Hi, we need a small open crucible for the analytical labs we supply. They weigh it empty, put in powder or liquid, then dry, ash or melt it in a furnace and weigh what's left. They want to watch the sample through the side. It has to hold at least 18 ml to the brim, weigh no more than 30 g empty and be no taller than 70 mm, because the furnace shelves are close together. It'll see 1,000 °C for hours in air, heating at up to 150 °C a minute, and hydrochloric, nitric and sulphuric acids. The residue gets checked for trace metals, so the vessel mustn't add any.

Sometimes it stands on a flat shelf, sometimes it hangs in the labs' heat-resistant steel holders. Those have round holes, 26 to 27 mm depending on the holder, countersunk 90 degrees to 32 mm at the top face. It must drop in freely and come out again after cooling. People lift it hot with tongs, so it needs something that stops them slipping off the top. Empty on a shelf, it should come back upright from a 15 degree lean. Samples must pour out without leaving residue in a corner.

We expect about 2,000 a year, ordered in small batches, some as small as ten. I'd like it to cost us under €30 each. How it's made and who makes it is up to you.

# The design

**What the furnace and the holder decide**

Two demands settle the material. The user must see the sample through the side, and the vessel must serve for hours at 1,000 °C. Porcelain and alumina take the heat but hide the sample. Borosilicate glass is clear but softens near 820 °C. Sapphire does both, but a grown crystal vessel is far outside €30. That leaves clear fused quartz, which serves at about 1,100 °C, bears the three acids, and can be had at 99.98% silica or better. I leave it bare, because any coating or printed mark could get into the residue.

Mechanical load is tiny. The heaviest liquid the brief names is sulphuric acid: brim-full, about 20 ml at 1.84 g/ml is 37 g, plus 26 g of quartz, so 63 g or 0.6 N. Hung from its collar, that puts 0.6 / 145 = 0.004 MPa in the wall. Capacity, weight, heat and forming will set the sizes, not strength.

The steel holder is the awkward neighbour. Steel expands some thirty times more than quartz. Between room temperature and 1,000 °C a 26 mm steel hole grows by about 0.4 mm, while a 25 mm quartz body grows by about 0.014 mm. A vessel that settles into a hot hole gets squeezed when the hole shrinks back.

**Straight or tapered**

The familiar crucible shape is a taper that seats itself in the ring. At the full 70 mm height, tapering from 28 mm to a 19 mm foot, it would hold enough. But its side leans only about 4 degrees, so as the ring cools it wedges instead of pushing the vessel up. It would also mean reshaping the wall over its whole length. A straight body with a separate shoulder near the top avoids both, and it can stay exactly as the tube was drawn.

The tube has to pass a 26 mm hole. A standard 25 mm tube leaves 0.5 mm a side, measured cold, when the hole is at its smallest. A 22 mm tube with the same 2 mm wall holds only 254 mm² × 68 mm = 17.3 ml in a straight bore at the height limit. With the same heel it would stand on a 16 mm foot with its centre of mass at least 37 mm up, and tip at about 13 degrees at most. So the body is 25 mm.

**Wall and height**

I take a 2 mm wall, which gives a 21 mm bore. A 3 mm wall at the same outside and height would hold less than 17 ml and weigh about 34 g, missing both targets. A 1 mm wall would be lighter, but the rim is gathered from the tube itself, and about 22 mm of tube would have to melt back to fill it. At 2 mm it takes about 11.5 mm.

The 21 mm bore has an area of 346 mm², so 18 ml needs 52 mm of depth. With a 2 mm floor that is 54 mm overall. I make it 60 mm, which gives 20 ml to the brim and covers the tolerances of drawn tube and hand work.

**A collar for the countersink, a rim for the tongs**

The shoulder could be a flat flange, but that would bear on its edge in a conical seat and would have sharp edges to chip. A fully round bead meets the cone on a curve, not an edge, even when slightly tilted, gives the tongs a ledge, and is what molten quartz forms readily.

The bead is 5 mm in section and 32 mm across, so it stands out 3.5 mm a side. On a 90 degree countersink it touches 45 degrees down from its centre, on a circle of 2 × (13.5 + 2.5 × 0.707) = 30.5 mm. That is inside the 32 mm edge and well clear of the hole. A 34 mm bead would try to touch at 32.5 mm and ride on the countersink's edge; a 29 mm bead would touch at 27.5 mm, almost at the lip of a 27 mm hole. As the steel cools, the 45 degree seat pushes the bead upward instead of gripping it.

One bead can't serve both the holder and the tongs. With the rim itself in the seat, its ledge would sit mostly in the countersink, with only the top 3.5 mm of the crucible showing. The tongs would have to take the bead itself, and nothing would stop them slipping off. So there are two beads alike: a collar that takes the seat, and the rim 14 mm above it, centre to centre. That leaves 9 mm between them for the jaws, starting 3.5 mm above the holder's top face. The collar costs 3 g.

Under the rim, and on both sides of the collar, a hollow 2 mm radius blends into the wall. Under the collar it must stay clear of the corner where the countersink meets the hole. In a 26 mm hole the gap there is about 0.45 mm. With a 4 mm radius only 0.1 mm would remain, and at 5 mm the neck would land before the bead.

Inside, the bore opens on a 20 mm radius that starts about 6.7 mm below the top and runs tangentially into the rim. It guides powder in and lets the contents pour out over a round lip.

**Foot and inside corner**

Drawn tube likes to close into a round end, but a round end won't stand. I ask for a flat floor with a tight 3 mm heel outside, which leaves a flat 25 − 2 × 3 = 19 mm across. The centre of mass is 32.8 mm up. As the vessel leans it rolls on the heel, whose centre is 3 mm up, so the tipping angle is atan(9.5 / (32.8 − 3)) = 17.7 degrees. A 6 mm heel would leave a 13 mm foot and tip at about 13.5 degrees.

Inside, the corner has a 2 mm radius, so no residue sits in a sharp angle. The glass is 2.4 mm thick across the heel, close to the wall and floor, which helps it heat and cool evenly.

The collar is the thickest section, 5.5 mm from the bore to its outside, so I check the heating rate there. Heated from one side only, at 2.5 °C a second and with a diffusivity of 0.8 mm²/s, 5.5 mm of quartz sees 2.5 × 5.5² / (2 × 0.8) = 47 °C across it. The stress is at most 72,000 × 0.56 × 10⁻⁶ × 47 / 0.83 = 2.3 MPa. I keep fused quartz below about 7 MPa in tension, so this is comfortable.

**Making it in tens**

At 2,000 a year in batches as small as ten, dedicated moulds have little to pay them back, and grinding the bore from solid quartz would waste most of an expensive block. A glass lathe with an oxyhydrogen flame and graphite hand tools suits the quantity. It asks for a shape round about one axis, stock diameter and wall along the body, tangent blends and no sharp edges. The rim is fire-polished, not ground, since nothing seals on it. Standard tube and the absence of grinding both serve the price.

There is nothing to buy in except tube and rod, and nothing to assemble. The order is the order of forming:

1. Cut one length of tube for two crucibles, and 5 mm rod of the same quartz for their collars, and wash both in acid. Before waste, each crucible takes 72 mm of tube and about 72 mm of rod.
2. Chuck both ends, part the tube in the flame, melt in the pips and flatten the floors.
3. Turn each piece round and grip the closed end. With a graphite plug in the bore, wind the rod on hot, drawing it out a little, and melt it into the wall as the collar. Then take out the plug, gather the rim, flare it with a graphite reamer and size both beads with a roller.
4. Fire-polish, wash, and anneal at about 1,150 °C with slow cooling.
5. Gauge it, look for strain in polarised light, and test it with water.

I ask for ±0.3 mm on the body, ±0.2 mm on the wall, ±0.5 mm on the rim and collar and ±1 mm on the height.

**Check against the brief**

- Capacity, 18 ml: met, 20 ml nominal and about 18.5 ml with the tolerances against it.
- Mass, 30 g: met. 11.8 cm³ × 2.2 g/cm³ = 26 g, and about 29 g with the tolerances against it.
- Height, 70 mm: met, 60 mm, or 61 mm at the limit.
- Sample visible: met, clear wall all round.
- 1,000 °C for hours: met by the material's 1,100 °C rating; life in service is to be tested.
- 150 °C a minute: low stress by calculation, to be tested.
- Acids: met by the material.
- No added trace metals: bare, high-purity quartz; to be tested with blank firings.
- Holder: met. At its largest the body still has 0.35 mm a side in a 26 mm hole, and the collar takes the seat.
- Tongs: the rim's 3.5 mm ledge stops them slipping off, on a shelf and in the holder, where it stays 12.5 mm above the top face; grip is to be tested.
- 15 degree lean, empty: met with the heel as drawn, about 17.7 degrees. A 5 mm heel would leave only about 15, so the heel needs a tolerance before release.
- Pouring without residue: round corner and lip; to be tested with real samples.
- €30: not costed. Stock tube and rod, no moulds and no grinding serve it; the collar adds work at the lathe. Glassblowers' quotes, including one for a batch of ten, have to settle it before an order.

Some weak spots stay open. It is a light, tall vessel: about 0.04 N sideways at the rim starts to tip it. In a plain hole without a countersink it would hang on the neck blend, which runs out to 28.1 mm. Alkali, even from a fingerprint, seeds white crystals at heat that crack on cooling, so it needs clean gloves or tongs. Ash and melts can carry alkali too, so I must ask the buyer which samples and fluxes the labs use; quartz may not suit them all. It must not meet hydrofluoric acid, hot phosphoric acid, hot alkalis or alkaline fluxes.

design.py (build123d, millimetres) builds the pieces and their assembly, and ends with product, the parts list, where each made piece names the folder of its shop programs. Its other words: bodies: what moves as one, the first standing still; order: each copy with the way it comes from, and how far; yearly: how many are made in a year; spec: the ratings, loads, sizes and flows of such a product.

FILE: design.py
from math import acos, asin, atan2, degrees

from build123d import *


BODY_D = 25  # standard tube 25: slides into a holder's hole of 26 to 27
WALL = 2  # wall and floor
HEIGHT = 60  # overall, for 20 ml to the brim
RIM_D = 32  # across the rim and the collar
BEAD_R = 2.5  # fire-polished beads: the rim is a ledge for tongs, the collar sits in a holder's countersink
GRIP = 14  # from the collar up to the rim, between centres: leaves 9 for the tongs
FLARE_R = 20  # from the bore out to the lip
NECK_R = WALL  # blend from the wall into the beads
HEEL_R = 3  # from the wall into a closed, flat floor: tight, for a wide foot
COVE_R = WALL  # inside the heel

BODY_R = BODY_D / 2
BORE_R = BODY_R - WALL

# Centres of the heel and the bead in the half section, as (radius, height).
HEEL = Vector(BODY_R - HEEL_R, HEEL_R)
BEAD = Vector(RIM_D / 2 - BEAD_R, HEIGHT - BEAD_R)

# Neck and flare curve out of the wall about NECK and FLARE, and meet the bead tangentially at SHOULDER and LIP.
NECK_ANGLE = degrees(acos((BODY_R + NECK_R - BEAD.X) / (NECK_R + BEAD_R)))
FLARE_ANGLE = degrees(acos((BORE_R + FLARE_R - BEAD.X) / (FLARE_R - BEAD_R)))
SHOULDER = BEAD + Vector(BEAD_R, 0).rotate(Axis.Z, -NECK_ANGLE)
LIP = BEAD - Vector(BEAD_R, 0).rotate(Axis.Z, -FLARE_ANGLE)
NECK = SHOULDER + Vector(NECK_R, 0).rotate(Axis.Z, -NECK_ANGLE)
FLARE = LIP + Vector(FLARE_R, 0).rotate(Axis.Z, -FLARE_ANGLE)

# The collar repeats the bead lower down, with the neck's blend both under and over it.
COLLAR = BEAD - Vector(0, GRIP)
UNDER = SHOULDER - Vector(0, GRIP)
OVER = Vector(UNDER.X, 2 * COLLAR.Y - UNDER.Y)
COLLAR_BASE = NECK.Y - GRIP
COLLAR_TOP = 2 * COLLAR.Y - COLLAR_BASE


def make_crucible():
    with BuildPart() as crucible:
        with BuildSketch(Plane.XZ):
            with BuildLine():
                FilletPolyline((0, 0), (BODY_R, 0), (BODY_R, COLLAR_BASE), radius=HEEL_R)
                RadiusArc((BODY_R, COLLAR_BASE), UNDER, NECK_R)
                ThreePointArc(UNDER, (RIM_D / 2, COLLAR.Y), OVER)
                RadiusArc(OVER, (BODY_R, COLLAR_TOP), NECK_R)
                Line((BODY_R, COLLAR_TOP), (BODY_R, NECK.Y))
                RadiusArc((BODY_R, NECK.Y), SHOULDER, NECK_R)
                ThreePointArc(SHOULDER, (BEAD.X, HEIGHT), LIP)
                RadiusArc((BORE_R, FLARE.Y), LIP, FLARE_R)
                FilletPolyline((0, WALL), (BORE_R, WALL), (BORE_R, FLARE.Y), radius=COVE_R)
                Line((0, 0), (0, WALL))
            make_face()
        revolve(axis=Axis.Z)
    return crucible.part


SPAN = COLLAR - HEEL
TILT = degrees(atan2(SPAN.X, SPAN.Y) - asin((HEEL_R - BEAD_R) / SPAN.length))
LYING = Pos(0, 0, HEEL_R) * Rot(90 - TILT, 0, 0) * Pos(0, HEEL.X, -HEEL.Y)

if __name__ == "__main__":
    crucible = make_crucible()
    assembly = Compound(children=[
        LYING * crucible,  # Crucible-1
    ])

product = {
    "name": "Quartz crucible",
    "yearly": 2000,
    "pieces": {"Crucible": {"folder": "crucible", "material": "quartz glass", "finish": "clear"}},
    "bodies": {"crucible": ["Crucible-1"]},
    "order": [{"put": ["Crucible-1"]}],
    "spec": {
        "mates": [
            ["Crucible-1", f"tube {BODY_D}"],
            ["Crucible-1", f"collar {RIM_D} on a ring holder, countersunk 90 degrees to {RIM_D}"],
            ["Crucible-1", f"flat floor {BODY_D - 2 * HEEL_R} on a furnace shelf"],
        ],
        "wetted": ["Crucible-1"],
        "meets": ["air", "water", "HCl", "HNO3", "H2SO4"],
        "range_c": [20, 1100],
        "grams": 26,
    },
}
